## Background
A university teaching workshop runs a course on wearable machines. Its students hold tools and parts in front of them for minutes at a time, and their elbows tire first. The workshop wants a worn upper-body exoskeleton frame for both arms. The wearer lifts by muscle; the frame then holds the bent elbows.

## Goals
- Hold 5 kg in each hand, 330 mm from the elbow, for up to five minutes. With the resting forearm this is 19 N m at each elbow.
- Keep holding if the power fails. Holding positions at most 15 degrees apart.
- Release each elbow with the thumb of its own hand. It must also be possible to leave an elbow free without power.
- One stop for the electrics, within reach of the right hand.
- Elbow free from straight to 100 degrees; upper arm 30 degrees back to 90 forward; hanging arm turned 60 degrees inward and 45 outward.
- Four hours on a charge, with both elbows released a quarter of the time.
- At most 3 kg without straps.

## Constraints
- Wearers: 280 mm from shoulder to elbow, arms up to 220 mm round, upper arms hanging 350 mm apart between centres, belt 375 mm below the shoulder tops.
- The workshop's own 50 mm webbing and 20 mm hook-and-loop tape hold the frame on.
- It keeps 7.4 V, 850 mAh lithium packs of 56 x 30 x 16 mm, and 8.4 V chargers with 5.5 x 2.1 mm barrel plugs.
- Indoor use; sweat runs down the back.
- Students must be able to take an arm off and apart with hand tools and a bench press.
- Ten frames a year, with parts and outside work under 1,500 euros each.
- The maker is a small prototype firm with machining, sheet-metal, welding, woodworking and printing equipment, and suppliers for mouldings, castings, printed parts, springs, coatings and circuit boards.

## Design

## What the load does to an arm

With the forearm level, 19 N m at the elbow puts 19 / 0.1785 = 106 N on a forearm cuff centred 178.5 mm from the elbow. The shoulder stays free, so the wearer's upper arm takes the moment about it. An upper cuff 100 mm below the shoulder axis then carries 19 / 0.1 = 190 N.

Reaching forward is worse. With the upper arm 25 degrees forward, the lever about the shoulder grows to 178.5 + 280 sin 25 = 297 mm, and the moment to 32 N m. With the arm straight out it is 49 N m. These cases size the shoulder, not the elbow lock.

## Holding an elbow without spending power

| Option | What 19 N m asks | Result |
|---|---|---|
| Geared motor | a 0.9 N m hobby servo needs another 21:1 | draws current while it holds, or needs a brake as well |
| Disc brake, two faces at 35 mm, friction 0.3 | 19 / (2 x 0.035 x 0.3) = 905 N of clamping | stepless, but the release must overcome 905 N |
| Ratchet and pawl | a light spring | chosen: it holds without power and needs only a small release once the load is eased |

Twenty-four teeth would sit exactly on the 15 degree limit. Thirty give 12 degrees. On a wheel of 90 mm the teeth meet the pawl from about 43 mm out, so a tooth carries up to 440 N. A smaller wheel would raise that in proportion.

## Keeping 440 N off the servo

A pawl fixed straight to the servo's spline would load the servo's shaft. Instead, the pawl turns on a hollow journal that belongs to an aluminium bridge. The bridge reaches over the servo from behind and passes the load to the upper arm. The pawl's plastic bush sees 440 / (16 x 7.8) = 3.5 MPa.

The servo sits in a window through the arm. On the arm's outer face, its body would put the pawl 28 mm outboard of the wheel. The journal's bore centres the servo by its 12 mm boss before the servo is screwed down.

A spring gives about 8.6 N at a 19.3 mm lever, or 0.17 N m, to seat the pawl. With the pawl lifted by 8 degrees it gives about 0.22 N m, against the servo's 0.9 at stall. A brass dog on the spline lifts the pawl and has enough free play for it to click past the teeth.

The pawl meets the wheel where the load on a radial tooth face draws it in. Friction alone on a loaded tooth resists lifting with 440 N x 43 mm x 0.2 = 3.8 N m. The servo can't drop a load; the wearer must first ease it. An indexing plunger in the bridge holds the pawl 7 degrees up and leaves the elbow free without power.

## Hinges that resist the offset cuffs

Each cuff's centre lies 63 mm inboard of its link's middle. At the elbow this twists the hinge with 106 N x 58 mm = 6.1 N m. A single tongue in a fork would have both bushes in one 9.5 mm lug. Interleaving two lugs of each link puts the bushes about 20 mm apart, for about 300 N each.

The shoulder gets an upright swivel and a level hinge. A ball joint would be shorter, but it would leave the wearer to resist this twist. All three hinges use a hollow 16 mm pin and stop on the pieces that they join.

## A back that doesn't wring

With the upper arm hanging, the swivel passes about 13 N m to the yoke: 190 N at 70 mm below the hinge's middle. A plain nylon plate 10 by 80 mm would twist about 5 degrees over 100 mm of wing, with a shear modulus of 600 MPa. A closed box rib behind the plate stiffens it. The spine is a box too, bowed 24 mm back to clear the backbone.

## Nylon for the frame, metal for the lock

Moulds can't be paid back over ten frames a year within 1,500 euros. Aluminium in the same shapes would weigh 2.7 times as much as nylon. The yoke is 422 mm over its lugs, too long for our filament printers, so the frame goes to a powder printer. That process asks for holes that let powder out of every hollow, and for reamed hinge bores.

| Pieces | Material | Process |
|---|---|---|
| Yoke, spine, waist plate, shoulder blocks, arms, cuffs, box, lid, hatch covers | PA12 | nylon powder printing; hinge bores reamed |
| Hinge pins | aluminium 6061-T6 | turned, hard anodised |
| Ratchet wheels, pawls, pawl bridges | aluminium 7075-T6 | milled, tumbled, anodised |
| Servo dogs | brass C360 | turned, milled, broached |
| Pawl springs | spring steel | wound |
| Control board | FR4 | etched, placed, coated |
| Pack pads | foam | cut from sheet |

The pawl touches a tooth over about 2.2 by 9.5 mm, at 21 MPa. That leaves nylon no margin under a lasting load, even before any shock, hence the 7075.

Servos, plungers, bushes, circlips, switch, buttons, connectors and battery are bought.

## Leads, sweat and the stop

A box behind the waist holds the 7.4 V pack and one board. Its top is shut, an eave covers the lid's seam, and the lead sockets open downward. The charger plugs in from below with the lid on.

Five 3.2 mm leads run up the spine and down the rear of the arms, with a loop behind each hinge. Cable ties hold them, so none of the five is threaded through a link. Each release button is worn on the forefinger, under the thumb. The main switch lies sunk under the left forearm, where the right hand finds it. Cutting the power lets the springs seat the pawls, unless the wearer has latched them out.

## Putting it together

1. Press in the bushes, set the inserts, and screw yoke and waist plate to the spine.
2. Fit cuffs, servo and bridge to the links. The servo stays loose until the bridge has centred it.
3. Pin the arms on from the shoulder outward.
4. Add wheel, dog and pawl, then spring and set screw.
5. Lay the leads into the spine's duct; fit box, board, pack and lid over them; plug the leads in and tie them down.

For service, a circlip frees each pin, which is then pressed out. The pawl lifts off once its set screw, its spring and the dog's screw are out.

## Check against the brief

| Target | Verdict |
|---|---|
| 5 kg a hand for five minutes | Missed at arm's length: the upper arm's shoulder fork is estimated at 38 of nylon's 48 MPa, good for a moment only. The shoulder hinge's lugs must become aluminium, on upper arm and shoulder block alike; what they add in weight and cost has to be worked out. To be tested for the full five minutes, from a hanging upper arm to an arm held straight out |
| Holds without power | Met for a held load: even at the wheel's rim it passes 63 cos 43 - 45 = 1.1 mm from the pawl's axis, on the side that draws the pawl in. To be tested for a lifted pawl, whose spring must turn the dead servo back |
| Steps of 15 degrees at most | Met: 12 |
| Thumb release | To be tested: its firmware is still to be written, and the load must be eased first |
| Free elbow without power | Met: a finger lifts the eased pawl, and the plunger keeps it 7 degrees up; it clears the teeth from 5 |
| Stop for the right hand | Met: with the left arm level ahead, the switch lies 445 mm across and 341 mm forward of the right swivel, so 561 mm away; the right hand reaches 280 + 330 = 610 mm |
| Movement | Met: elbow 0 to 120; shoulder 50 back, 110 forward; hanging arm 90 inward, 60 outward |
| Four hours | To be tested: 6.3 Wh / (2 x 1.9 W x 0.25 + 0.2 W) = 5.5 h |
| 3 kg | To be weighed with the aluminium lugs: estimated at 2.2 to 2.5 with nylon ones, which are lighter |
| Wearer's sizes | Met: cuffs 251 mm round inside, upper cuffs 354 mm apart, 280 mm from shoulder hinge to elbow, belt slots centred 375 mm below the yoke's top |
| Webbing, tape, pack, charger | Met: slots at least 66 mm long for webbing and 23 mm for tape; a bay of 57.4 x 31.4 mm for the pack, with foam above and below its 16 mm; a 5.5 x 2.1 mm charge socket |
| Sweat | To be tested |
| Dismantling | To be tried |
| 1,500 euros | Not costed; printing without moulds and hobby servos serve it, the aluminium lugs add to it |

The first two weak spots could drop a load and must be cured; the others are accepted for a light frame with few different parts:

- The swivel's lugs come near nylon's creep limit with the load held 25 degrees forward. They too must be aluminium, on yoke and shoulder block.
- The ratchet has no overload slip. A load that falls back a whole tooth is estimated to reach 50 N m, which leaves the elbow's bores no margin. The elbow's lugs must be aluminium on both links, and the catch worked out again, since stiffer lugs catch harder.
- The locked arm is estimated to give by 0.12 rad, about 40 mm at the hand, before the straps yield.
- The cuffs come in one size.

The model that follows still has nylon lugs at shoulder, swivel and elbow. All three hold up its release: no student should hang a load on it until they are changed and load-tested.

design.py (build123d, millimetres) builds the pieces and their assembly, and ends with product, the parts list, where each made piece names the folder of its shop programs. Its other words: bodies: what moves as one, the first standing still; joins: how the copies of a body hold; joints: a tree, each at 0 in the pose drawn; stops: copies that meet at the end of a range; followers: pushed along until they touch; springs: their two ends; cables: drawn only; order: each copy with the way it comes from, and how far; show: about six seconds of the product at work; stands: false if it is held, hung or bolted down; mounted: what a wall, door or bench holds; carries: the load of its use; yearly: how many are made in a year; spec: the ratings, loads, sizes and flows of such a product; drives: what moves each axis; tools: tool points with their payload. Part 1 of 3:

FILE: design.py
"""Two-arm exoskeleton frame with ratchet elbows that servos release.

Left and right are the wearer's; the left arm lies at +x. In a link, x points outward, y to the rear and z up the link.
"""
from functools import cache
from math import cos, radians, sin, tan

from build123d import *


LEFT, RIGHT = SIDES = (1, -1)
SIDE_NAME = {LEFT: "Left", RIGHT: "Right"}
YOKE_TOP = 481
SWIVEL = {LEFT: -9, RIGHT: 18.5}    # outward
SHOULDER = {LEFT: 25, RIGHT: 12}    # forward
ELBOW = {LEFT: 65, RIGHT: 53}

# Ranges, from the arm hanging straight
SWIVEL_IN, SWIVEL_OUT = 90, 60
SHOULDER_BACK, SHOULDER_FORWARD = 50, 110
ELBOW_BEND = 120
PAWL_HELD, PAWL_LIFT, PAWL_SWING = 7, 8, 20      # on its latch, by the servo, and by a finger on its tab; it clears the teeth from 5

# Yoke
PLATE_T = 10
EDGE, SLOT_EDGE, EDGE_BREAK = 2, 1.5, 0.6
YOKE_HALF, YOKE_MIDDLE, YOKE_H, YOKE_DROP = 180, 60, 80, 40
WING_ROOT = YOKE_MIDDLE + YOKE_DROP
BRACKET_REACH, ARCH_R = 51, 25
BRACKET_WALL = 4                    # the brackets are hollowed from behind
STRAP_SLOT_L, STRAP_SLOT_W, STRAP_BAR = 70, 5, 6    # for 50 mm webbing
# A closed box rib behind the plate takes the arms' twist to the spine, and runs out on a ramp behind each bracket
RIB_HALF = [(25.3, -69.5), (25.3, -117), (59, -117), (114, -62), (176, -62), (176, -9), (109, -9), (69, -49)]
RIB_BACK, RIB_RAMP_FROM, RIB_RAMP, RIB_WALL, RIB_SKIN = 35, 115, 20, 3, 3
RIB_CHORD_T, RIB_CHORD_HALF, RIB_CHORD_LOW = 8, 95, -75     # the rear wall is thicker where it passes over the spine and turns up to the wings
RIB_KNEE_R, RIB_NOTCH_R = 20, 2.5   # the rib's inside corners are round, at that turn and beside the spine's top
POWDER_D, RIB_POWDER = 7, ((42, -102), (135, -22))      # holes that let the powder out

# Spine and waist plate
BOLT_SQUARE = 30
YOKE_BOLTS_Z, WAIST_BOLTS_Z = -95, -360
SPINE_W, SPINE_T, SPINE_BOW = 50, 25, 24
SPINE_TOP, SPINE_FOOT, SPINE_WALL, SPINE_SIDE_WALL = -70, -411, 3, 2
WAIST_TOP, WAIST_H, WAIST_FLAT, WAIST_R, WAIST_WRAP = -335, 80, 60, 70, 51
WAIST_SKIN, WAIST_RIB = 3, 4        # the plate is ribbed behind
BELT_SLOT_L, BELT_SLOT_AT = 66, 44.5    # for 50 mm webbing; degrees round the wing
NUT_POCKET = 13
SPINE_BOLTS = [(x * BOLT_SQUARE / 2, z + k * BOLT_SQUARE / 2) for z in (YOKE_BOLTS_Z, WAIST_BOLTS_Z) for k in (1, -1) for x in SIDES]

# Hinges: two lugs of the upper link interleave with two of the lower one
LUG_T, LUG_GAP, LUG_R, FORK_ROOT = 9.5, 1, 16, 20
FORK_SLOT = LUG_T + 2 * LUG_GAP
LINK_W, LINK_D = 2 * LUG_T + FORK_SLOT, 2 * LUG_R
LINK_STEP = LUG_T + LUG_GAP
HINGE_L = LINK_W + LINK_STEP
RECESS_D, HEAD_SINK, CLIP_SINK = 25, 4, 4.5     # the round openings in the cheeks, which take a pin's head or its circlip
# Behind them the lugs are solid round a hollow pin, which is pressed into the outermost lug and so turns in the bushes only
PIN_D, PIN_BORE, PIN_PLAY, PIN_PRESS, CUP_D, CUP_DEPTH = 16, 13, 0.06, 0.06, 21, 3
SEAT_SLOPE = tan(radians(31))       # a sunk head lies on the cone that a 118 degree drill leaves
# Flanged plastic bushes 16 x 18 for H7 seats, pressed in from outside; their flanges take the thrust
BUSH_D, BUSH_PRESS, FLANGE_D, FLANGE_T, BUSH_L, SHORT_BUSH_L = 18, 0.05, 24, 1, 9, 6
# A DIN 988 shim and a DIN 471 circlip hold each pin, whichever way it is turned
SHIM_D, SHIM_T, CLIP_T, GROOVE_D, GROOVE_W, PIN_LAND, END_PLAY = 22, 0.5, 1, 15.2, 1.1, 1.5, 0.3
STOP_R, STOP_LAND, STOP_L, RUN_GAP = 27, 4, 28, 0.5     # buttresses that meet behind the hinge
SWIVEL_STOP_R = 28
LEAD_IN = 0.3

# Shoulder block and links
SWIVEL_X, SWIVEL_Y, BRACKET_H = 195, LUG_R - BRACKET_REACH, LINK_W
BLOCK_IN, BLOCK_DROP, BLOCK_CORNER = 19, 80, 10
BLOCK_X = BLOCK_IN + LINK_W / 2
UPPER_L, UPPER_CUFF_AT = 280, 100
FOREARM_L = 195
GRIP_AT = 330                       # from the elbow to the load in the wearer's hand
LINK_WALL = 4                       # the links are hollow
BLOCK_POWDER, UPPER_POWDER = (-14, -27), -54
CORE_W, CORE_T = 16, 6              # a core between the upper cuff's screws joins the upper arm's two rooms
KEEL_H = 5                          # a rib on the upper arm's rear face backs the servo's window
# The upper arm's outer elbow lug takes most of the ratchet's catch, and is swelled behind; the forearm's buttress leaves it room
SWELL_AT, SWELL_R, SWELL_ROOM = (3.5, -2), 17.5, 22

# Five jacketed leads, made up with their plugs on, are tied down on the rear faces
LEAD_D, LEAD_BEND, LANE_X = 3.2, 10, -9     # below the upper cuff they keep to the inner edge
TIE_W, TIE_T, TIE_BAR_T = 2.5, 1, 1.4
SPINE_TIES_AT, RIB_TIE_AT, RIB_TIE_SLANT, RAMP_TIE_AT = (-20, 0, 20), (70, -60), 20, (150, -42)
BLOCK_TIE_AT, UPPER_TIES_AT, FOREARM_TIES_AT = (4, -37), (-43, -75, -178, -245), (-35, -95, -145)
SWIVEL_LOOP, SHOULDER_LOOP, ELBOW_LOOP = {LEFT: 70, RIGHT: 85}, {LEFT: 55, RIGHT: 61}, {LEFT: 45, RIGHT: 49}
CHANNEL_X, CHANNEL_W = -8, 8.5      # channel behind the servo, which passes its plug
# The servo's coupling lies under a cover in the upper arm's rear face
HATCH_X, HATCH_AT, HATCH_W, HATCH_L, HATCH_R = 2.5, -144, 11.6, 34, 3
COVER_W, COVER_T, COVER_ABOVE, COVER_BELOW, COVER_HOOK = 16, 2, 9, 1.5, 2.5
COVER_SCREWS = [(x * 5, -HATCH_L / 2 - 5) for x in (-1, 1)]
COUPLING_Y, COUPLING_Z, COUPLING_W, COUPLING_T, COUPLING_L, COUPLING_PITCH = 3, -136, 10.4, 4, 18, 2.54     # three-way servo plug and socket
# The clip's fingers end below the hatch's rim. Their tips spread by 0.6, at a strain of 0.5%, and have 1.25 to the wall
FINGER_T, FINGER_L, FINGER_TIP, BARB = 1.2, 14, 2.6, 0.5
# Each release button is worn on the forefinger of its own hand; out of use it is parked in a trough under the forearm. From the last tie it is
# 195 to the grip, and 255 with the wrist bent: 75 of straight lead, the button, and the coil at 1.8 to 2.9 times its closed length
TROUGH_X, TROUGH_AT, TROUGH_W, TROUGH_L, TROUGH_D, TROUGH_LIP, TROUGH_R = 2.5, -118, 13.6, 79, 14, 0.8, 3
BUTTON_W, BUTTON_L, BUTTON_T, COIL_D, COIL_L = 13, 20, 9, 13, 55
TAIL_X, TAIL_RAMP, TAIL_RAMP_W, TAIL_TURN_AT = 5, 12, 5, -174       # the straight lead turns back on the forearm's tip, and runs down a ramp to the parked coil
# The main switch, a KCD1 rocker, lies sunk under the left forearm
SWITCH_AT, SWITCH_W, SWITCH_H, SWITCH_BODY, SWITCH_TAGS, SWITCH_SINK, SWITCH_PANEL = -61, 19, 12.7, 11, 7, 5.5, 2
WELL_W, WELL_L, WELL_R, ENTRY_X = 16.5, 26, 4, -4
RECEPTACLE_L, RECEPTACLE_W, RECEPTACLE_H = 14, 8, 9

# Cuffs: half rings that open forward and inward
CUFF_R, CUFF_T, CUFF_W, CUFF_REACH, CUFF_TURN = 40, 10, 33, 63, 45
CUFF_SLOT_L, CUFF_SLOT_W, CUFF_SLOT_AT = 23, 4.5, 9.5     # for 20 mm hook-and-loop tape; degrees from the ends
CUFF_SCREWS, CUFF_SEAT, CUFF_INSERT_DEPTH, NOTCH_PLAY = 17, 10, 8.7, 0.6
FOREARM_CUFF_AT = FOREARM_L - CUFF_W / 2
# The upper cuff is a saddle: only its front cheek reaches the link's middle, and behind that the link runs through
SADDLE_X, SADDLE_BEVEL, SADDLE_R, CHEEK_T, CHEEK_R, CHEEK_PLAY = 2 - LINK_W / 2, 2, 5, 2, 2, 1

# Ratchet wheel
WHEEL_R, WHEEL_T, WHEEL_BORE, TEETH, TOOTH_H, TOOTH_LAND, TOOTH_ROOT_R = 45, 10, 25, 30, 4.5, 2, 1.3
WHEEL_SCREW_AT, WHEEL_SCREW_HOLE, WHEEL_SCREW_SEAT, WHEEL_PILOT = 34, 6.4, 11, 3
# A dowel off the centre line carries the torque with the screw, and lets a wheel go on its own arm only, and one way round
DOWEL_AT, DOWEL_D, DOWEL_L, DOWEL_DEPTH = (9.5, -31), 6, 20, 7
POCKET_R, POCKET_W, POCKET_DEPTH, POCKET_FROM, POCKET_TO = 27, 20, 8, -14, 128      # lightens the inner face behind the elbow
CATCH_ANGLE, CATCH_GAP = 43, 0.15    # the locking face from the line to the pawl's axis: the load draws the pawl in by 3 degrees
TOOTH = 360 / TEETH
TOOTH_PHASE = (CATCH_ANGLE + CATCH_GAP - ELBOW[LEFT]) % TOOTH

# Standard servo: case 40 x 20, holes on 48 x 10, 25T spline. Heights count from the upper arm's outer face.
PAWL_AT = 63
SERVO_L, SERVO_W, SERVO_BELOW, SERVO_TOP, SERVO_OFFSET, SERVO_CORNER = 40, 20, 28, 8, 10, 2
SERVO_EARS, EAR_T, EAR_HOLE, SERVO_BOSS_D, SERVO_BOSS_TOP = 54, 2.5, 4.2, 12, 10
SERVO_HOLES = [(x, SERVO_OFFSET + y) for y in (-24, 24) for x in (-5, 5)]
WINDOW_L, WINDOW_W, WINDOW_R = 41, 21, 2.5      # the servo floats by 0.5 each way until the pawl's bridge has centred it
TAPPING_D, TAPPING_PILOT, PILOT_MOUTH = 2.9, 2.3, 4
GROMMET_W, GROMMET_TIP_W, GROMMET_L, GROMMET_H, GROMMET_Z = 6, 3.8, 3, 4, -23
NOTCH_W, NOTCH_L = 4, 7             # a notch under the lower ear lets the grommet and its lead in
SPLINE_TEETH, SPLINE_D, SPLINE_ROOT, SPLINE_FOOT, SPLINE_TOP = 25, 5.9, 5.4, 10.5, 14.5

# Pawl, with x to the rear and y up from its axis
PAWL_FOOT, PAWL_T, PAWL_HUB_R, PAWL_TIP_R = 11, 11, 11, 1.4
PAWL_PEAK, PAWL_TAB, PAWL_NOTCH, PAWL_BACK = (3.5, 13), (24.5, 3), (21.5, -4), (36, -21)
HUB_SLOT_L, HUB_SLOT_W, HUB_SLOT_DEPTH, HUB_SLOT_Z = 8.5, 4, 1.1, 18
# Its bridge reaches over the servo from behind. The tooth load presses its foot on the arm's rear rib
# and up against a shoulder there
BRIDGE_GAP, DECK_UNDER, DECK_TOP, DECK_R, DECK_REAR, DECK_END = 0.6, 8.3, 10.7, 10.5, 16.5, 18
FOOT_T, FOOT_TOP, FOOT_LOW, FOOT_FROM, FOOT_TO, SHOULDER_L = 4, -3, -19, -28, 45.5, 7
RAIL_FRONT, BRIDGE_SEAT = SERVO_W / 2 + BRIDGE_GAP, LUG_R + KEEL_H
RAIL_REAR, RAIL_LOW, RAIL_TOP, RAIL_FROM, RAIL_END = BRIDGE_SEAT + FOOT_T, -2.5, 7.5, -DECK_R, 32
FOOT_SCREWS = [(y, -13) for y in (-22, 39.5)]
# The journal's bore is also the pilot for the servo's boss, so that the two axes lie within 0.05
JOURNAL_D, JOURNAL_BORE, JOURNAL_TOP, JOURNAL_PLAY = 16, SERVO_BOSS_D + 0.1, 18.6, 0.06
# A plastic bush 16 x 18 x 8 in the pawl spans the teeth's plane. It stands a little proud, and so takes the thrust too
PAWL_BUSH_L, PAWL_BUSH_FOOT = 8, 10.8
# The spring goes into a bore in the bridge last, and a set screw, turned in flush, presses it on a peg in the pawl that spans its whole end coil
PEG_R, PEG_ANGLE, PEG_D, PEG_L, PEG_DEPTH, PEG_SLOT_W = 20, 105, 3, 18, 7, 4.2
SPRING_X, SPRING_Z, SPRING_BORE, SPRING_BORE_DEPTH, SET_SCREW_L = 19.6, 3, 5, 36.5, 10
SPRING_D, SPRING_WIRE, SPRING_COILS, SPRING_FREE = 4.7, 0.6, 24, 36.5
# An indexing plunger in the bridge shoots its pin under the lifted peg, and so keeps the elbow free without power
LATCH_PIN_D, LATCH_STROKE, LATCH_THREAD, LATCH_HEX, LATCH_NECK, KNOB_D, KNOB_L = 3, 3.5, 10, 4.5, 4, 12, 10
LATCH_SEAT, LATCH_BOSS_W, BRIDGE_FILLET = 32, 10, 5.5
# The front end of the dog's bar lifts the pawl. It pushes the same way as the spring, from the bush's other end, so the two don't cock the pawl
DOG_D, DOG_BAR_L, DOG_BAR_W, DOG_BAR_FOOT, DOG_BAR_TOP, DOG_NECK_D, DOG_TOP = 9, 14, 6, 18.9, 20.4, 5.4, 21.6
SPLINE_PLAY, SPLINE_DEPTH, DOG_PILOT_D, DOG_PILOT_DEPTH, DOG_BORE = 0.04, 4.2, 5.4, 4.9, 3.2
DOG_PLAY, DOG_IDLE, DOG_ROOM_R = 0.5, 4.5, 8.1
RELEASE = DOG_IDLE + PAWL_LIFT
PAWL_BORE_TOP, PAWL_WEB, PAWL_WEB_TOP, PAWL_WEB_BORE, PAWL_RECESS_D = PAWL_BUSH_FOOT + PAWL_BUSH_L, 20.6, 21.4, 6.2, 8

# Control box behind the waist plate, with z to the rear and y down
BOX_Z, BOX_L, BOX_H, BOX_D, BOX_WALL, BOX_FLOOR, LID_T = -384, 132, 64, 26.5, 2, 3, 2
BOX_SCREWS = [(x, y) for y in (-17.5, 21.5) for x in (-17, 17)]
LID_SCREWS = [(x * (BOX_L / 2 - 5), y * (BOX_H / 2 - 5)) for y in (1, -1) for x in (-1, 1)]
PACK_X, PACK_W, PACK_L, PACK_T, PACK_PLAY = -40.5, 30, 56, 16, 1.4
PAD_W, PAD_L, PAD_T, PAD_SQUEEZE = 28, 54, 3, 0.9   # the pack lies between two self-adhesive foam pads
PACK_Z = BOX_FLOOR + PAD_T - PAD_SQUEEZE
PAD_Z = PACK_Z + PACK_T - PAD_SQUEEZE
BOARD_X, BOARD_W, BOARD_H, BOARD_T, BOARD_Z = 18, 76, 59, 1.6, 7
BOARD_TOP = BOARD_Z + BOARD_T
BOARD_HOLES = [(-34, 13), (34, 25.5), (-34, -25.5), (34, -25.5)]
LAMP_AT, BUZZER_AT, CONVERTER_AT, PACK_SOCKET_AT = (8, -23), (-4, -21), (9, 2), (-33, 1)    # on the board
# JST sockets: ways, pitch, length, width, height, and the tail of those that lie on their side
JST = {"Pack": (3, 2.5, 9.9, 5.8, 7, 0), "Power": (2, 2.5, 7.4, 5.8, 7, 4.5), "Servo": (3, 2.5, 9.9, 5.8, 7, 4.5), "Button": (2, 2, 5.9, 4.5, 6, 1.6)}
# The box's top is shut, and an eave covers the lid's seam. The sockets of the leads open downward, through a gate in the bottom wall.
# The lid's tongue shuts the gate, so the lid fits one way only.
SOCKETS_X = {"Power": [-25], "Servo": [-3, -14.5], "Button": [6.5, -33.5]}
GATE_X, GATE_L, GATE_PLAY = 4.5, 47, 0.4
EAVE_L, VISOR_H, VENTS_X, VENT_L, VENT_W = 110, 3, (-48, -33, 48, 53), 10, 2     # the vents in the bottom wall also drain it
DUCT_W, DUCT_D, DUCT_R = 17, 11, 5  # the leads pass the box in a round-ended slot of the spine, and rise to their plugs from drip loops
JACK_X, JACK_W, JACK_L, JACK_H, JACK_AXIS, JACK_HOLE = 19, 9, 14.4, 11, 6.5, 12       # barrel socket 5.5 x 2.1 for the charger
JACK_PINS = [(0, 13.7), (0, 7.7), (4.7, 10.7)]      # from its mouth
PLUG_RISE, PLUG_GRIP, LEAD_PLUG_L, PACK_WIRE_D, CORE_D = 3, 0.04, 14, 1.5, 1.2

UP = (Align.CENTER, Align.CENTER, Align.MIN)
DOWN = (Align.CENTER, Align.CENTER, Align.MAX)
ALONG_X, ALONG_Y = (0, 90, 0), (-90, 0, 0)
OUT, IN, REAR, FRONT = (0, 0, 1), (0, 0, -1), (0, 1, 0), (0, -1, 0)


def polar(radius, angle):
    """A point at an angle from straight up toward the rear."""
    return radius * sin(radians(angle)), radius * cos(radians(angle))


def rim(part, axis):
    """The edges of a part's two outermost faces along an axis."""
    faces = part.faces().filter_by(axis).group_by(axis)
    return faces[0].edges() + faces[-1].edges()


def corners(sketch, *points):
    return [sketch.vertices().sort_by_distance((*point, 0))[0] for point in points]


def mirrored(shape):
    with BuildPart() as part:
        mirror(shape, about=Plane.YZ)
    return part.part


def turned(*profile):
    """A solid of revolution about z, from (radius, z) points."""
    with BuildPart() as part:
        with BuildSketch(Plane.XZ):
            Polygon(*profile, align=None)
        revolve(axis=Axis.Z)
    return part.part


# ---------------------------------------------------------------- hinge features: axis along x, link along z

def cut_fork(part, x, z, way):
    """The chamfered slot between two lugs; way is +1 where the link lies above its axis."""
    with Locations((x, 0, z)):
        Box(FORK_SLOT, 2 * LINK_D, 2 * FORK_ROOT, mode=Mode.SUBTRACT)
    inner = [e for e in part.edges(Select.LAST) if abs(e.center().Y) < 1 and (e.center().Z - z) * way > 0]
    chamfer([e for e in part.edges(Select.LAST) if e not in inner], SLOT_EDGE)


def bend_relief(bend, way):
    """Slopes the front of a fork's root, so that the other link lands flat on it when fully bent."""
    # At the elbow the slope runs out 6 past the slot's chamfer, to give the full bend
    reach = LUG_R * tan(radians(bend / 2))
    with BuildPart() as tool:
        with BuildSketch(Plane.YZ):
            y, z = polar(LUG_R, bend - 90)
            Polygon((y, way * z), (2 * -LUG_R - y, way * (2 * reach - z)), (2 * -LUG_R - y, 0), align=None)
        extrude(amount=FORK_SLOT / 2, both=True)
    return tool.part


def stop_pad(back, way, room=0):
    """One of the two buttresses that meet behind a hinge when it has swung back so far. It stands on one lug and on the fork's root."""
    face, sunk = 90 - back / 2, LUG_R - EDGE
    y, z = polar(STOP_R, face)
    outline = [polar(sunk, face), (y, z), (y, z + STOP_LAND), (LUG_R, z + STOP_L), (sunk, z + STOP_L)]
    with BuildPart() as part:
        with BuildSketch(Plane.YZ.offset(-way * LUG_T / 2)):
            Polygon(*[(u, way * v) for u, v in outline[::way]], align=None)
        extrude(amount=way * (LINK_W / 2 - EDGE + LUG_T / 2))
        Cylinder(room or LUG_R / cos(radians(back / 2)) + RUN_GAP, FORK_SLOT, rotation=ALONG_X, mode=Mode.SUBTRACT)
    return part.part


def bush_seats(sink):
    """Bores for two bushes, which go in from outside; the inner one lies in a recess so deep."""
    r, out, floor = BUSH_D / 2, LINK_W / 2, sink - LINK_W / 2
    tool = turned((0, -out - 1), (RECESS_D / 2, -out - 1), (RECESS_D / 2, floor), (r + LEAD_IN, floor), (r, floor + LEAD_IN),
                  (r, out - LEAD_IN), (r + LEAD_IN, out), (0, out))
    return Rot(ALONG_X) * tool


def pin_seat(sink):
    """The bore for a pin, which goes in from outside, and a recess so deep for its head."""
    r, head, out, mid = PIN_D / 2, RECESS_D / 2, LINK_W / 2, FORK_SLOT / 2
    recess = [(r, out - sink - (head - r) * SEAT_SLOPE), (head, out - sink), (head, out - LEAD_IN), (head + LEAD_IN, out)]
    mouth = recess if sink else [(r, out - LEAD_IN), (r + LEAD_IN, out)]
    tool = turned((0, -out), (r, -out), (r, -mid - LEAD_IN), (r + LEAD_IN, -mid), (r, -mid), *mouth, (0, out))
    return Rot(ALONG_X) * tool


def dowel_hole(d, depth):
    """From z = 0 down, with a lead-in."""
    return turned((0, 0), (0, -depth), (d / 2, -depth), (d / 2, -LEAD_IN), (d / 2 + LEAD_IN, 0))


def hollow(top, bottom, side_wall=LINK_WALL):
    """The room inside a link between two heights."""
    with BuildPart() as tool:
        with BuildSketch(Plane.XY.offset(bottom)):
            RectangleRounded(LINK_W - 2 * side_wall, LINK_D - 2 * LINK_WALL, 3)
        extrude(amount=top - bottom)
    return tool.part


def rear(x, z):
    """On a link's rear face, with z out of it and y down the link."""
    return Location((x, LUG_R, z), ALONG_Y)


def laid(point, heading, normal):
    """On the leads' way, with y along it and z out of the face that they lie on."""
    across = Vector(heading).cross(Vector(normal))
    return Plane(point, x_dir=across, z_dir=across.cross(Vector(heading))).location


def powder_hole():
    """Through a wall, from its face z = 0."""
    with BuildPart() as tool:
        Cylinder(POWDER_D / 2, 2 * LINK_WALL + 4)
    return tool.part


def tie_tunnel(leads):
    """The way for a cable tie under a bar in the face z = 0; so many leads run along y."""
    way_t = TIE_T + 0.6
    with BuildPart() as tool:
        with BuildSketch(Plane.XZ):
            RectangleRounded(leads * LEAD_D + 2 * way_t, 2 * (TIE_BAR_T + way_t), way_t)
            Rectangle(leads * LEAD_D, 2 * TIE_BAR_T, mode=Mode.SUBTRACT)
        extrude(amount=TIE_W / 2 + 0.35, both=True)
    return tool.part


def tie_backing(leads):
    """Thickens a wall behind a tie's tunnel."""
    with BuildPart() as part:
        Box(leads * LEAD_D + 7, TIE_W + 5, 5, align=DOWN)
    return part.part


def coupling_clip():
    """A seat, two barbed fingers and two end walls for the servo's socket, standing on the upper arm's front wall."""
    wall, seat, top, x = LINK_WALL - LUG_R - 1, COUPLING_Y - COUPLING_T / 2, COUPLING_Y + COUPLING_T / 2, COUPLING_W / 2 + 0.1
    back, barb = x + FINGER_T, COUPLING_W / 2 - BARB
    half = [(back, wall), (back, top + FINGER_TIP), (x + 0.3, top + FINGER_TIP), (barb, top + 0.8), (barb, top + 0.2), (x, top - 0.03),
            (x, top - FINGER_L), (3.5, top - FINGER_L), (3.5, seat)]
    with BuildPart() as part:
        with BuildSketch(Plane.XY.offset(COUPLING_Z - COUPLING_L / 2)):
            Polygon(*half, *[(-u, v) for u, v in reversed(half)], align=None)
        extrude(amount=5, both=True)
        end = [(back, wall), (back, top), (4.3, top), (4.3, seat)]
        for way in (1, -1):
            with BuildSketch(Plane.XY.offset(COUPLING_Z - COUPLING_L / 2 + way * (COUPLING_L / 2 + 0.25))):
                Polygon(*end, *[(-u, v) for u, v in reversed(end)], align=None)
            extrude(amount=2 * way)
    return part.part


def cuff_holes():
    """Four counterbored M4 holes through a link."""
    with BuildPart() as tool:
        with Locations(Plane.YZ.offset(CUFF_SEAT)):
            with GridLocations(CUFF_SCREWS, CUFF_SCREWS, 2, 2):
                Cylinder(2.25, LINK_W, align=DOWN)
                Cylinder(3.75, LINK_W, align=UP)
    return tool.part


def saddle_seat():
    """Shallow seats with round ends for the upper cuff's root and for its cheek."""
    with BuildPart() as tool:
        with BuildSketch(Plane.XZ):
            with Locations((SADDLE_X, 0)):
                RectangleRounded(LINK_W, CUFF_W + 2 * (SADDLE_R - SADDLE_BEVEL), SADDLE_R, align=(Align.MAX, Align.CENTER))
        extrude(amount=LINK_D, both=True)
        with BuildSketch(Plane.YZ.offset(CHEEK_PLAY)):
            with Locations((CHEEK_T + NOTCH_PLAY / 2 - LUG_R, 0)):
                RectangleRounded(LINK_D, CUFF_W + 2 * CHEEK_PLAY, CHEEK_R, align=(Align.MAX, Align.CENTER))
        extrude(amount=-LINK_W)
        fillet(tool.edges().group_by(Axis.X)[-1], CHEEK_PLAY)
    return tool.part


def strap_slot(length, width, depth, edge):
    """A slot through a wall from y = 0 to depth, long in z, with chamfered mouths."""
    with BuildPart() as tool:
        for y, flare in ((-3, 3 + edge), (edge, 0), (depth - edge, 0), (depth + 3, 3 + edge)):
            with BuildSketch(Plane.XZ.offset(-y)):
                Rectangle(width + 2 * flare, length + 2 * flare)
        loft(ruled=True)
    return tool.part


# ---------------------------------------------------------------- back frame

def bracket():
    """The left shoulder bracket with its two lugs."""
    with BuildPart() as part:
        with BuildSketch():
            Polygon((WING_ROOT, 0), (YOKE_HALF, -BRACKET_REACH), (YOKE_HALF, PLATE_T / 2), (WING_ROOT, PLATE_T / 2), align=None)
        extrude(amount=-BRACKET_H - ARCH_R)
        chamfer(part.edges().group_by(Axis.Z)[-1].sort_by(SortBy.LENGTH)[-1], EDGE)
        with BuildSketch(Plane.YZ):
            with Locations((-BRACKET_REACH, -BRACKET_H - 2 * ARCH_R)):
                RectangleRounded(2 * BRACKET_REACH, 4 * ARCH_R, ARCH_R)
        extrude(amount=2 * YOKE_HALF, mode=Mode.SUBTRACT)
        slant = part.faces().sort_by(lambda face: face.normal_at().X + face.normal_at().Y)[0]
        chamfer([e for e in slant.edges() if e.center().Z < 1 - BRACKET_H], 1)
        for top in (0, -LUG_T - FORK_SLOT):
            with BuildSketch(Plane.XY.offset(top)):
                with Locations((SWIVEL_X, SWIVEL_Y)):
                    Circle(LUG_R)
                    Rectangle(SWIVEL_X - YOKE_HALF, LINK_D, align=(Align.MAX, Align.CENTER))
            extrude(amount=-LUG_T)
        # Outward stop between the lugs
        with BuildSketch(Plane.XY.offset(-LUG_T / 2)):
            with Locations(Pos(SWIVEL_X, SWIVEL_Y) * Rot(0, 0, SWIVEL_OUT)):
                Polygon((0, LUG_R), (SWIVEL_STOP_R, LUG_R), (SWIVEL_STOP_R, LUG_R + 19), (0, LUG_R + 4), align=None)
        extrude(amount=-LUG_T - FORK_SLOT)
        with Locations((SWIVEL_X, SWIVEL_Y, -LINK_W / 2)):
            Cylinder(LUG_R + RUN_GAP, FORK_SLOT, mode=Mode.SUBTRACT)
            Box(LUG_R, LINK_D, FORK_SLOT, align=(Align.MAX, Align.MAX, Align.CENTER), mode=Mode.SUBTRACT)   # the slot's floor is the inward stop
            add(bush_seats(0), rotation=ALONG_X, mode=Mode.SUBTRACT)
    return part.part


def on_rib(x, z, slant=0):
    """On the rib's rear face or its ramp, heading outward and so many degrees upward."""
    down = RIB_RAMP if x > RIB_RAMP_FROM else 0
    y = RIB_BACK - (x - RIB_RAMP_FROM) * tan(radians(down))
    return laid((x, y, z), (1, -tan(radians(down)), tan(radians(slant))), (*polar(1, down), 0))


YOKE_TIES = [on_rib(*RIB_TIE_AT, RIB_TIE_SLANT), on_rib(*RAMP_TIE_AT)]


def rib(wall, front):
    """The left half of the yoke's rib from a depth back, less a wall all round."""
    back = RIB_BACK - wall
    with BuildPart() as part:
        with BuildSketch(Plane.XZ.offset(-front)) as outline:
            Polygon(*RIB_HALF, *[(-x, z) for x, z in reversed(RIB_HALF)], align=None)
            fillet(corners(outline, RIB_HALF[-1]), RIB_KNEE_R)
            fillet(corners(outline, RIB_HALF[0]), RIB_NOTCH_R)
            if wall:
                offset(amount=-wall, kind=Kind.INTERSECTION)
        extrude(amount=front - back)
        split(bisect_by=Plane(YOKE_TIES[1]).offset(-wall), keep=Keep.BOTTOM)
        split(bisect_by=Plane.YZ)
    return part.part


def yoke_hollow():
    """One room runs through the left half of the rib and on into the bracket."""
    near, far = WING_ROOT + 4 * BRACKET_WALL, YOKE_HALF - 1.5 * BRACKET_WALL
    with BuildPart() as tool:
        add(rib(RIB_WALL, RIB_SKIN))
        with BuildSketch(Plane.XY.offset(-BRACKET_WALL)) as pocket:
            Polygon((near, PLATE_T - RIB_WALL), (near, -4), (far, 10 - BRACKET_REACH), (far, PLATE_T - RIB_WALL), align=None)
            fillet(pocket.vertices().sort_by(Axis.Y)[:2], 3)
        extrude(amount=2 * BRACKET_WALL - BRACKET_H)
        with Locations((0, RIB_BACK, RIB_CHORD_LOW)):
            Box(2 * RIB_CHORD_HALF, 2 * RIB_CHORD_T, YOKE_H, align=UP, mode=Mode.SUBTRACT)
        with Locations(*YOKE_TIES):
            add(tie_backing(3), mode=Mode.SUBTRACT)
        with Locations(*[on_rib(x, z) for x, z in RIB_POWDER]):
            add(powder_hole())
    return tool.part


def countersunk_hole():
    """For an M5 screw to ISO 10642, from z = 0 down."""
    return turned((0, 1), (5.7, 1), (5.7, -0.1), (5.6, -0.1), (2.75, -2.95), (2.75, -PLATE_T), (0, -PLATE_T))


@cache
def make_yoke():
    half = [(YOKE_MIDDLE, -YOKE_DROP - YOKE_H), (WING_ROOT, -YOKE_H), (YOKE_HALF, -YOKE_H), (YOKE_HALF, 0), (WING_ROOT, 0), (YOKE_MIDDLE, -YOKE_DROP)]
    solids, rooms = [bracket(), rib(0, PLATE_T)], [yoke_hollow(), *(place * tie_tunnel(3) for place in YOKE_TIES)]
    with BuildPart() as part:
        with BuildSketch(Plane.XZ):
            Polygon(*half, *[(-x, z) for x, z in reversed(half)], align=None)
        extrude(amount=-PLATE_T)
        chamfer(rim(part, Axis.Y), EDGE)
        with Locations(*[(side * (WING_ROOT + YOKE_HALF) / 2, 0, STRAP_BAR + STRAP_SLOT_W / 2 - YOKE_H) for side in SIDES]):
            add(strap_slot(STRAP_SLOT_W, STRAP_SLOT_L, PLATE_T, EDGE), mode=Mode.SUBTRACT)
        add(solids + [solid.mirror(Plane.YZ) for solid in solids])
        add(rooms + [room.mirror(Plane.YZ) for room in rooms], mode=Mode.SUBTRACT)
        with Locations(*[Plane.XZ * Pos(x, z) for x, z in SPINE_BOLTS[:4]]):
            add(countersunk_hole(), mode=Mode.SUBTRACT)
    return part.part


def spine_band(front, rear, top, foot):
    """The spine's side view between two depths: two straight ends and the bow."""
    upper, lower = -YOKE_DROP - YOKE_H, WAIST_TOP
    with BuildSketch(Plane.YZ) as band:
        with BuildLine():
            Polyline((front, upper), (front, top), (rear, top), (rear, upper))
            ThreePointArc((rear, upper), (rear + SPINE_BOW, (upper + lower) / 2), (rear, lower))
            Polyline((rear, lower), (rear, foot), (front, foot), (front, lower))
            ThreePointArc((front, lower), (front + SPINE_BOW, (upper + lower) / 2), (front, upper))
        make_face()
    return band.sketch


def on_bow(angle):
    """On the back of the spine's bow, heading up, so many degrees above its crown."""
    half = (-YOKE_DROP - YOKE_H - WAIST_TOP) / 2
    radius = (half ** 2 + SPINE_BOW ** 2) / (2 * SPINE_BOW)
    up, back = polar(1, angle)
    return laid((0, PLATE_T + SPINE_T + SPINE_BOW - radius * (1 - back), WAIST_TOP + half + radius * up), (0, -up, back), (0, back, up))


SPINE_TIES = [on_bow(angle) for angle in SPINE_TIES_AT]


@cache
def make_spine():
    back = Plane.XZ.offset(-PLATE_T - SPINE_T)
    box_screws = [(x, BOX_Z - y) for x, y in BOX_SCREWS]
    with BuildPart() as room:   # open at the top, between the screws' columns
        extrude(spine_band(PLATE_T + SPINE_WALL, PLATE_T + SPINE_T - SPINE_WALL, SPINE_TOP + 1, SPINE_FOOT + SPINE_WALL), SPINE_W / 2 - SPINE_SIDE_WALL, both=True)
        with BuildSketch(back):
            with Locations(*[(x * 1.3, z) for x, z in SPINE_BOLTS]):
                SlotOverall(23, 14)
            with Locations(*[(x * 1.2, z) for x, z in box_screws]):
                SlotOverall(17, 10)
            with Locations(*[(side * SPINE_W / 2, SPINE_TOP) for side in SIDES]):   # a full wall under the top's chamfers
                Rectangle(2 * SPINE_WALL, 8)
        extrude(amount=SPINE_T, mode=Mode.SUBTRACT)
        with Locations(*SPINE_TIES):
            add(tie_backing(5), mode=Mode.SUBTRACT)
    with BuildPart() as part:
        extrude(spine_band(PLATE_T, PLATE_T + SPINE_T, SPINE_TOP, SPINE_FOOT), SPINE_W / 2, both=True)
        chamfer(rim(part, Axis.X), EDGE)
        add(room.part, mode=Mode.SUBTRACT)
        with Locations(*[back * Pos(x, z) for x, z in SPINE_BOLTS]):
            Cylinder(2.75, SPINE_T, align=UP, mode=Mode.SUBTRACT)
        with BuildSketch(back):     # captive M5 lock nuts
            with Locations(*SPINE_BOLTS):
                RegularPolygon(4.15, 6, major_radius=False)
        extrude(amount=NUT_POCKET, mode=Mode.SUBTRACT)
        with Locations(*[back * Pos(x, z) for x, z in box_screws]):     # M3 heat-set inserts
            Cylinder(2, 8, align=UP, mode=Mode.SUBTRACT)
        with BuildSketch(back):     # the leads' duct, which also lets powder and water out
            with Locations((0, SPINE_FOOT)):
                RectangleRounded(DUCT_W, 2 * (WAIST_TOP - SPINE_FOOT), DUCT_R)
        extrude(amount=DUCT_D, mode=Mode.SUBTRACT)
        with Locations(*SPINE_TIES):
            add(tie_tunnel(5), mode=Mode.SUBTRACT)
    return part.part


@cache
def make_waist_plate():
    def wing(radius, angle):
        x, y = polar(radius, angle)
        return WAIST_FLAT + x, y - WAIST_R

    outer, skin, pocket_h = WAIST_R + PLATE_T, WAIST_R + WAIST_SKIN, (WAIST_H - 3 * WAIST_RIB) / 2
    with BuildPart() as half:
        with BuildSketch():
            with BuildLine():
                Polyline(wing(WAIST_R, 0), (0, 0), (0, PLATE_T), wing(outer, 0))
                RadiusArc(wing(outer, 0), wing(outer, WAIST_WRAP), outer)
                Line(wing(outer, WAIST_WRAP), wing(WAIST_R, WAIST_WRAP))
                RadiusArc(wing(WAIST_R, WAIST_WRAP), wing(WAIST_R, 0), -WAIST_R)
            make_face()
        extrude(amount=WAIST_H, dir=(0, 0, -1))
        chamfer(half.edges().filter_by(Axis.Z).sort_by(Axis.X)[-2:], EDGE)
        chamfer([e for e in rim(half, Axis.Z) if e.center().X > 1], EDGE_BREAK)
        with Locations(Location((*wing(WAIST_R, BELT_SLOT_AT), -WAIST_H / 2), (0, 0, -BELT_SLOT_AT))):
            add(strap_slot(BELT_SLOT_L, STRAP_SLOT_W, PLATE_T, SLOT_EDGE), mode=Mode.SUBTRACT)
        for top in (-WAIST_RIB, -2 * WAIST_RIB - pocket_h):     # pockets between the ribs
            with BuildSketch(Plane.XY.offset(top)):
                with Locations((SPINE_W / 2, WAIST_SKIN)):
                    Rectangle(WAIST_FLAT - SPINE_W / 2 - WAIST_RIB, PLATE_T, align=Align.MIN)
                with BuildLine():
                    end = BELT_SLOT_AT - 7
                    RadiusArc(wing(skin, 0), wing(skin, end), skin)
                    Polyline(wing(skin, end), wing(2 * outer, end), wing(2 * outer, 0), wing(skin, 0))
                make_face()
            extrude(amount=pocket_h, dir=(0, 0, -1), mode=Mode.SUBTRACT)
    with BuildPart() as part:
        add(half.part)
        mirror(about=Plane.YZ)
        with Locations(*[Plane.XZ * Pos(x, z - WAIST_TOP) for x, z in SPINE_BOLTS[4:]]):
            add(countersunk_hole(), mode=Mode.SUBTRACT)
    return part.part


# ---------------------------------------------------------------- arms

BLOCK_HEAD = Plane((0, 0, -LINK_W / 2 + LINK_STEP), x_dir=(0, 0, 1), z_dir=(-1, 0, 0)).location    # the swivel, seen as a link's upper end
BLOCK_TIE = rear(BLOCK_X + BLOCK_TIE_AT[0], BLOCK_TIE_AT[1])
UPPER_TIES = [rear(LANE_X if k else 0, z) for k, z in enumerate(UPPER_TIES_AT)]
FOREARM_TIES = [rear(LANE_X if k else ENTRY_X - LEAD_D / 2, z) for k, z in enumerate(FOREARM_TIES_AT)]


@cache
def make_left_shoulder_block():
    top, out = LINK_STEP, BLOCK_IN + LINK_W
    with BuildPart() as part:
        with BuildSketch(Plane.XZ):
            Polygon((0, top), (0, top - LINK_W), (BLOCK_IN, top - LINK_W), (BLOCK_IN, -BLOCK_DROP), (out, -BLOCK_DROP),
                    (out, top - BLOCK_CORNER), (out - BLOCK_CORNER, top), align=None)
        extrude(amount=LUG_R, both=True)
        with Locations(BLOCK_HEAD, (BLOCK_X, 0, -BLOCK_DROP)):
            Cylinder(LUG_R, LINK_W, rotation=ALONG_X)
        round_ends = part.edges().filter_by(GeomType.CIRCLE)
        sides = [e for e in rim(part, Axis.Y) if e.center().X > 1 and e.center().Z > 1 - BLOCK_DROP]
        chamfer(round_ends + sides, EDGE)
        cut_fork(part, BLOCK_X, -BLOCK_DROP, 1)
        with Locations(BLOCK_HEAD):
            Box(FORK_SLOT, 2 * LINK_D, 2 * FORK_ROOT, mode=Mode.SUBTRACT)
        chamfer([e for e in part.edges(Select.LAST) if abs(e.center().Y) > 1 or e.center().X < 0], SLOT_EDGE)
        with Locations(BLOCK_HEAD):
            add(pin_seat(HEAD_SINK), mode=Mode.SUBTRACT)
        with Locations((BLOCK_X, 0, -BLOCK_DROP)):
            add([bend_relief(SHOULDER_FORWARD, 1), bush_seats(CLIP_SINK)], mode=Mode.SUBTRACT)
            add(stop_pad(SHOULDER_BACK, 1))
        with Locations((BLOCK_X, 0, 0)):
            add(hollow(-8, FORK_ROOT + 8 - BLOCK_DROP), mode=Mode.SUBTRACT)
        with Locations(*[rear(BLOCK_TIE.position.X, z) for z in BLOCK_POWDER]):
            add(powder_hole(), mode=Mode.SUBTRACT)
        add(BLOCK_TIE * tie_tunnel(3), mode=Mode.SUBTRACT)
    return part.part


def grommet_outline(play=0):
    """The tapered grommet of the servo's lead, from the case's end at y = 0."""
    root, tip = GROMMET_W / 2 + play, GROMMET_TIP_W / 2 + play / 2
    with BuildSketch() as outline:
        Polygon((-root, 0), (-tip, -GROMMET_L - play), (tip, -GROMMET_L - play), (root, 0), align=None)
    return outline.sketch


def servo_seat():
    """What is cut from the upper arm for the servo, its lead and the pawl's bridge; z = 0 is the arm's outer face."""
    end = SERVO_OFFSET - SERVO_L / 2
    with BuildPart() as tool:
        with BuildSketch():
            with Locations((0, SERVO_OFFSET)):
                RectangleRounded(WINDOW_W, WINDOW_L, WINDOW_R)
            with Locations(*SERVO_HOLES):
                Circle(TAPPING_PILOT / 2)
        extrude(amount=-LINK_W)
        with Locations(*[(x, y, -LINK_W) for x, y in SERVO_HOLES]):
            Cylinder(PILOT_MOUTH / 2, 2, align=UP)
        with BuildSketch():     # the notch for the grommet and its lead
            with Locations((0, end)):
                add(grommet_outline(0.2))
                RectangleRounded(NOTCH_W, 2 * NOTCH_L, 1.5)
        extrude(amount=CHANNEL_X - CHANNEL_W / 2 - LINK_W / 2)
        with BuildSketch(Plane.XY.offset(CHANNEL_X - CHANNEL_W / 2 - LINK_W / 2)):      # the lead turns under the case, and rises behind it
            Polygon((8.5, end + 65), (8.5, end), (-2, end), (-2, end - 14), (13.5, end - 14), (13.5, end + 65), align=None)
        extrude(amount=CHANNEL_W)
        with Locations(*[Plane.YZ.offset(BRIDGE_SEAT) * Pos(y, z) for y, z in FOOT_SCREWS]):     # M4 heat-set inserts
            Cylinder(2.5, 9.5, align=DOWN)
    return tool.part


def keel():
    """The rib behind the servo's window. It runs into the elbow's buttress, and ends in the shoulder that the bridge's foot butts on"""
    end = FOOT_TO + SHOULDER_L
    with BuildPart() as part:
        with BuildSketch(Plane.XY.offset(FOOT_LOW)):
            Polygon((LUG_R, STOP_LAND - PAWL_AT), (BRIDGE_SEAT, STOP_LAND - PAWL_AT), (BRIDGE_SEAT, FOOT_TO), (RAIL_REAR, FOOT_TO), (RAIL_REAR, end - EDGE),
                    (RAIL_REAR - EDGE, end), (LUG_R, end), align=None)
        extrude(amount=FOOT_TOP - FOOT_LOW)
    return part.part


def hatch():
    """The opening over the servo's coupling, the ramp that its lead comes down, and pilots for the cover's screws"""
    with BuildPart() as tool:
        with BuildSketch():
            RectangleRounded(HATCH_W, HATCH_L, HATCH_R)
        extrude(amount=-LINK_WALL - 2)
        with BuildSketch(Plane.YZ):
            Polygon((-HATCH_L / 2 - 22, 0), (-HATCH_L / 2, COUPLING_Y - LUG_R - 1), (-HATCH_L / 2, 0), align=None)
        extrude(amount=LEAD_D / 2 + 0.3, both=True)
        with Locations(*COVER_SCREWS):
            Cylinder(TAPPING_PILOT / 2, 9, align=DOWN)
    return tool.part


def outward(side, x, y, z):
    """On a link of that side, with z outward and y up the link."""
    return Plane((side * x, y, z), x_dir=(0, side, 0), z_dir=(side, 0, 0)).location


@cache
def make_left_upper_arm():
    servo_z = PAWL_AT - UPPER_L
    with BuildPart() as part:
        with BuildSketch(Plane.YZ):
            with Locations((0, -UPPER_L / 2)):
                SlotCenterToCenter(UPPER_L, LINK_D, rotation=90)
        extrude(amount=LINK_W / 2, both=True)
        chamfer(rim(part, Axis.X), EDGE)
        cut_fork(part, 0, 0, -1)
        cut_fork(part, 0, -UPPER_L, 1)
        add(stop_pad(SHOULDER_BACK, -1))
        add([bend_relief(SHOULDER_FORWARD, -1), pin_seat(HEAD_SINK)], mode=Mode.SUBTRACT)
        with Locations((0, 0, -UPPER_CUFF_AT)):
            add([saddle_seat(), cuff_holes()], mode=Mode.SUBTRACT)
        with Locations((0, 0, -UPPER_L)):
            with Locations(Location((FORK_SLOT / 2, *SWELL_AT), ALONG_X)):
                Cylinder(SWELL_R, LUG_T, align=UP)
            add([bend_relief(ELBOW_BEND, 1), bush_seats(CLIP_SINK)], mode=Mode.SUBTRACT)
            add(stop_pad(0, 1))
        with Locations(outward(LEFT, LINK_W / 2, 0, servo_z)):
            add(keel())
            add(servo_seat(), mode=Mode.SUBTRACT)
        # Two rooms and the core between them: one above the cuff, and one below it for the servo's coupling
        add([hollow(-FORK_ROOT - 11, CUFF_W / 2 + 3 * LINK_WALL - UPPER_CUFF_AT),
             hollow(HATCH_AT + HATCH_L / 2 + 1, servo_z + FOOT_TO, LINK_WALL + 1)], mode=Mode.SUBTRACT)
        add([rear(HATCH_X, HATCH_AT) * hatch(), rear(0, UPPER_POWDER) * powder_hole()], mode=Mode.SUBTRACT)
        with BuildSketch(Plane.XY.offset(UPPER_POWDER)):
            SlotOverall(CORE_W, CORE_T)
        extrude(amount=HATCH_AT - UPPER_POWDER, mode=Mode.SUBTRACT)
        add([place * tie_tunnel(leads) for place, leads in zip(UPPER_TIES, (3, 2, 2, 2))], mode=Mode.SUBTRACT)
        with Locations((HATCH_X, 0, 0)):
            add(coupling_clip())
    return part.part


def trough():
    """Where the release button and its coil are parked: two lips hold them, and a ramp at the wrist's end leads the cable in"""
    half, lip, end = TROUGH_W / 2, TROUGH_W / 2 - TROUGH_LIP, TROUGH_L / 2
    side = [(half, -TROUGH_D), (half, -3), (lip, -2), (lip, -1.2), (half, 0)]
    with BuildPart() as tool:
        with BuildSketch(Plane.XZ):
            Polygon(*side, *[(-x, z) for x, z in reversed(side)], align=None)
        extrude(amount=end, both=True)
        with BuildSketch():
            RectangleRounded(TROUGH_W, TROUGH_L, TROUGH_R)
        extrude(amount=-TROUGH_D, mode=Mode.INTERSECT)
        with BuildSketch(Plane.YZ.offset(TAIL_X - TROUGH_X - LEAD_D / 2 - 0.3)):
            Polygon((end - TROUGH_R, 0), (end - TROUGH_R, -5), (end, -5), (end + TAIL_RAMP, 0), align=None)
        extrude(amount=TAIL_RAMP_W)
        with Locations(*[(0, way * TROUGH_L / 3, -TROUGH_D) for way in (1, -1)]):
            add(powder_hole())
    return tool.part

def switch_well():
    """The well that guards the main switch, its panel cut-out, and the slot that its lead is laid into"""
    depth = SWITCH_SINK + SWITCH_PANEL
    with BuildPart() as tool:
        with BuildSketch():
            RectangleRounded(WELL_W, WELL_L, WELL_R)
        extrude(amount=-SWITCH_SINK)
        Box(SWITCH_H + 0.2, SWITCH_W + 0.2, depth, align=DOWN)
        with BuildSketch(Plane.YZ.offset(ENTRY_X)):
            Polygon((-WELL_L / 2 - 10.5, 0), (-WELL_L / 2 - 3, -depth), (0, -depth), (0, 0), align=None)
        extrude(amount=LEAD_D / 2 + 0.3, both=True)
    return tool.part


def forearm(has_switch):
    with BuildPart() as room:
        add(hollow(-WHEEL_SCREW_AT - 10, CUFF_W + 2 * LINK_WALL - FOREARM_L))
        with Locations(rear(0, TROUGH_AT)):
            Box(LINK_W, TROUGH_L + 2 * LINK_WALL, TROUGH_D + 2, align=DOWN, mode=Mode.SUBTRACT)
        if has_switch:
            with Locations(rear(0, SWITCH_AT)):
                Box(LINK_W, WELL_L + 2 * LINK_WALL, SWITCH_SINK + SWITCH_PANEL, align=DOWN, mode=Mode.SUBTRACT)
                with GridLocations(LINK_W, 0, 2, 1):    # thick side walls carry the twist past the switch
                    Box(LINK_W - SWITCH_H - 0.2, WELL_L + 2 * LINK_WALL, LINK_D, align=DOWN, mode=Mode.SUBTRACT)
    with BuildPart() as part:
        with BuildSketch(Plane.YZ):
            Circle(LUG_R)
            Rectangle(LINK_D, FOREARM_L, align=(Align.CENTER, Align.MAX))
        extrude(amount=LINK_W / 2, both=True)
        chamfer(rim(part, Axis.X) + part.edges().filter_by(Axis.X).group_by(Axis.Z)[0], EDGE)
        cut_fork(part, 0, 0, -1)
        add(stop_pad(0, -1, SWELL_ROOM))
        add([bend_relief(ELBOW_BEND, -1), pin_seat(0)], mode=Mode.SUBTRACT)
        with Locations((0, 0, -FOREARM_CUFF_AT)):       # the notch for the cuff's root
            Box(LINK_W, 2 * LINK_D, CUFF_W + NOTCH_PLAY, align=(Align.MAX, Align.CENTER, Align.CENTER), mode=Mode.SUBTRACT)
            add(cuff_holes(), mode=Mode.SUBTRACT)
        fillet(part.edges().filter_by(Axis.Y).sort_by_distance((0, 0, CUFF_W - FOREARM_L))[0], SLOT_EDGE)
        with Locations(Location((-LINK_W / 2, 0, -WHEEL_SCREW_AT), (0, -90, 0))):
            CounterBoreHole(WHEEL_SCREW_HOLE / 2, 6.3, WHEEL_SCREW_SEAT, LINK_W)
        with Locations(outward(LEFT, LINK_W / 2, *DOWEL_AT)):
            add(dowel_hole(DOWEL_D, DOWEL_L - DOWEL_DEPTH + 1), mode=Mode.SUBTRACT)
        add([room.part, rear(TROUGH_X, TROUGH_AT) * trough()], mode=Mode.SUBTRACT)
        add([place * tie_tunnel(leads) for place, leads in zip(FOREARM_TIES, (2, 1, 1))], mode=Mode.SUBTRACT)
        if has_switch:
            add(rear(0, SWITCH_AT) * switch_well(), mode=Mode.SUBTRACT)
    return part.part


@cache
def make_left_forearm():
    return forearm(has_switch=True)


def make_right_shoulder_block():
    return mirrored(make_left_shoulder_block())


def make_right_upper_arm():
    return mirrored(make_left_upper_arm())


@cache
def make_right_forearm():
    return mirrored(forearm(has_switch=False))


@cache
def make_hatch_cover():
    """Its hook slides under the wall at the lower end"""
    low, high = HATCH_L / 2, -HATCH_L / 2 - COVER_ABOVE
    with BuildPart() as part:
        with BuildSketch():
            with Locations((0, high)):
                RectangleRounded(COVER_W, HATCH_L + COVER_ABOVE + COVER_BELOW, 2, align=(Align.CENTER, Align.MIN))
            with Locations(*COVER_SCREWS):
                Circle(1.6, mode=Mode.SUBTRACT)
        extrude(amount=COVER_T)
        under = -LINK_WALL - 0.3
        with BuildSketch(Plane.YZ):
            Polygon((low - 2.3, 0), (low - 2.3, under - 1.6), (low + COVER_HOOK, under - 1.6), (low + COVER_HOOK, under - 0.6), (low + COVER_HOOK - 1, under),
                    (low - 0.3, under), (low - 0.3, 0), align=None)
        extrude(amount=HATCH_W / 2 - HATCH_R, both=True)
    return part.part


def cuff(seat):
    """The root ends at x = 0, and its inserts begin at the seat. Turned over, the same cuff serves the other arm."""
    centre = Pos(-CUFF_REACH, 0)
    with BuildPart() as part:
        with BuildSketch():
            with Locations(centre * Rot(0, 0, CUFF_TURN)):
                Circle(CUFF_R + CUFF_T)
                Rectangle(200, 200, align=(Align.MAX, Align.CENTER), mode=Mode.SUBTRACT)
            Rectangle(CUFF_REACH - CUFF_R + 5, LINK_D, align=(Align.MAX, Align.CENTER))
            with Locations(centre):
                Circle(CUFF_R, mode=Mode.SUBTRACT)
        extrude(amount=CUFF_W / 2, both=True)
        tips = [e for e in part.edges().filter_by(Axis.Z) if abs(e.center().Y) > LINK_D / 2 + 1]
        chamfer(rim(part, Axis.Z) + tips, SLOT_EDGE)
        with Locations(*[centre * Rot(0, 0, CUFF_TURN - 90 + end * (90 - CUFF_SLOT_AT)) * Pos(0, CUFF_R) for end in (1, -1)]):
            add(strap_slot(CUFF_SLOT_L, CUFF_SLOT_W, CUFF_T, 1), mode=Mode.SUBTRACT)
        with Locations(Plane.YZ.offset(seat)):      # M4 heat-set inserts
            with GridLocations(CUFF_SCREWS, CUFF_SCREWS, 2, 2):
                Cylinder(2.5, CUFF_INSERT_DEPTH, align=DOWN, mode=Mode.SUBTRACT)
    return part.part


@cache
def make_cuff():
    return cuff(0)


@cache
def make_upper_cuff():
    """Behind its front cheek the root is cut back for the link, with bevels that clear the seat's round ends"""
    flat = CUFF_W / 2 - SADDLE_BEVEL
    with BuildPart() as part:
        add(cuff(SADDLE_X))
        for z, bevel in ((-CUFF_W / 2, SADDLE_BEVEL), (-flat, 0), (flat, 0), (CUFF_W / 2, SADDLE_BEVEL)):
            with BuildSketch(Plane.XY.offset(z)):
                with Locations((SADDLE_X - bevel, CHEEK_T - LUG_R)):
                    Rectangle(LINK_W, LINK_D, align=Align.MIN)
        loft(ruled=True, mode=Mode.SUBTRACT)
    return part.part


def clip_at(sink):
    """The circlip's outer face on a pin whose inner bush lies in a recess so deep."""
    return sink - HINGE_L - FLANGE_T - END_PLAY - SHIM_T - CLIP_T


def pin_head(sunk):
    """A pin's head from the shank outward, and its mouth from the face inward, as (radius, z) points; z = 0 lies in the outer lug's outer face."""
    bore, shank = PIN_BORE / 2, (PIN_D - PIN_PLAY) / 2
    if sunk:
        head = (RECESS_D + PIN_PRESS) / 2
        return ([*((r, -HEAD_SINK - (RECESS_D / 2 - r) * SEAT_SLOPE) for r in (shank, head - LEAD_IN)),
                 (head, 1 - HEAD_SINK), (head, -LEAD_IN), (head - LEAD_IN, 0)],
                [(CUP_D / 2, 0), (CUP_D / 2, -CUP_DEPTH), (bore, -CUP_DEPTH - (CUP_D / 2 - bore) * SEAT_SLOPE)])
    seat, head = (PIN_D + PIN_PRESS) / 2, (WHEEL_BORE - PIN_PLAY) / 2
    return ([(shank, 0.5 - LUG_T), (seat, 1.5 - LUG_T), (seat, 0), (head - LEAD_IN, 0), (head, LEAD_IN), (head, WHEEL_PILOT - LEAD_IN), (head - LEAD_IN, WHEEL_PILOT)],
            [(bore + 1, WHEEL_PILOT), (bore, WHEEL_PILOT - 1)])


def pin(sunk, sink):
    """A hollow hinge pin with a groove for its circlip."""
    shank, groove = (PIN_D - PIN_PLAY) / 2, clip_at(sink)
    end, (head, mouth) = groove - PIN_LAND, pin_head(sunk)
    return turned((PIN_BORE / 2, end), (shank - LEAD_IN, end), (shank, end + 0.5), (shank, groove), (GROOVE_D / 2, groove), (GROOVE_D / 2, groove + GROOVE_W),
                  (shank, groove + GROOVE_W), *head, *mouth)


# Whether the head is sunk or centres the ratchet wheel, and how deep the recess at the other end is
PIN_SIZES = {"Swivel pin": (True, 0), "Shoulder pin": (True, CLIP_SINK), "Elbow pin": (False, CLIP_SINK)}


def make_swivel_pin():
    return pin(*PIN_SIZES["Swivel pin"])


def make_shoulder_pin():
    return pin(*PIN_SIZES["Shoulder pin"])


def make_elbow_pin():
    return pin(*PIN_SIZES["Elbow pin"])


# ---------------------------------------------------------------- elbow lock: z points outward

def wheel_outline():
    """Radial locking faces, short lands and ramps; the roots are round"""
    angles = [TOOTH_PHASE + k * TOOTH for k in range(TEETH)]
    with BuildSketch() as outline:
        Polygon(*[p for a in reversed(angles) for p in (polar(WHEEL_R, a + TOOTH_LAND), polar(WHEEL_R, a), polar(WHEEL_R - TOOTH_H, a))], align=None)
        fillet([v for v in outline.vertices() if Vector(v).length < WHEEL_R - 1], TOOTH_ROOT_R)
    return outline.sketch


def wheel_pocket():
    with BuildSketch() as pocket:
        with BuildLine(mode=Mode.PRIVATE) as middle:
            CenterArc((0, 0), POCKET_R, 90 - POCKET_TO, POCKET_TO - POCKET_FROM)
        SlotArc(middle.edge(), POCKET_W)
    return pocket.sketch


@cache
def make_left_ratchet_wheel():
    r = WHEEL_BORE / 2
    with BuildPart() as part:
        extrude(wheel_outline(), WHEEL_T)
        add(turned((0, 0), (r + LEAD_IN, 0), (r, LEAD_IN), (r, WHEEL_T - LEAD_IN), (r + LEAD_IN, WHEEL_T), (0, WHEEL_T)), mode=Mode.SUBTRACT)
        extrude(wheel_pocket(), POCKET_DEPTH, dir=OUT, mode=Mode.SUBTRACT)
        with Locations((0, -WHEEL_SCREW_AT, WHEEL_T)):      # M6
            Hole(3, WHEEL_T)
        with Locations(Location((*DOWEL_AT, 0), (180, 0, 0))):
            add(dowel_hole(DOWEL_D, DOWEL_DEPTH + 0.5), mode=Mode.SUBTRACT)
    return part.part


def make_right_ratchet_wheel():
    return mirrored(make_left_ratchet_wheel())


def at_catch(radius, ahead):
    """A point of the pawl: along the locking face from the wheel's centre, and ahead of that face."""
    (x, y), (dx, dy) = polar(radius, CATCH_ANGLE), polar(ahead, CATCH_ANGLE - 90)
    return x + dx, y + dy - PAWL_AT


def pawl_outline():
    tip, heel_end, knee = at_catch(WHEEL_R - TOOTH_H + 0.04, 0), at_catch(WHEEL_R + 3, 0), at_catch(WHEEL_R + 0.3, 9.5)
    with BuildSketch() as outline:
        with BuildLine():
            top, bottom = polar(PAWL_HUB_R, -17), polar(PAWL_HUB_R, 206)
            Polyline(bottom, knee, tip, heel_end, PAWL_BACK, PAWL_NOTCH, PAWL_TAB, PAWL_PEAK, top)
            ThreePointArc(top, (-PAWL_HUB_R, 0), bottom)
        make_face()
        fillet(corners(outline, tip), PAWL_TIP_R)
        fillet(corners(outline, PAWL_NOTCH, knee), 3.5)
        fillet(corners(outline, PAWL_PEAK, PAWL_TAB, PAWL_BACK), 1)
    return outline.sketch


def dog_room():
    """The pocket in which the dog's bar idles while the pawl swings. The bar meets only the front half of its lower wall."""
    flank = DOG_BAR_W / 2 + DOG_PLAY
    knee = -flank * tan(radians(PAWL_SWING / 2))
    wide, top = flank + (DOG_BAR_L - knee) * tan(radians(PAWL_SWING)), flank + DOG_BAR_L / 2 * sin(radians(PAWL_SWING))
    with BuildSketch() as room:
        Polygon((DOG_BAR_L, -wide), (DOG_BAR_L, top), (-DOG_BAR_L, top), (-DOG_BAR_L, -flank), (knee, -flank), align=None)
        Circle(DOG_ROOM_R, mode=Mode.INTERSECT)
        fillet([v for v in room.vertices() if min(abs(v.X), abs(v.Y)) > 1], 1.3)
    return room.sketch


PEG_AT = polar(PEG_R, PEG_ANGLE)
SPRING_SEAT = PEG_AT[1] + PEG_D / 2
SPRING_L = RAIL_END - SET_SCREW_L - SPRING_SEAT
LATCH_Y = polar(PEG_R, PEG_ANGLE - PAWL_HELD)[1] - (PEG_D + LATCH_PIN_D) / 2
LATCH_TAP, LATCH_DRILL = LATCH_THREAD + 3.5, LATCH_THREAD + 5
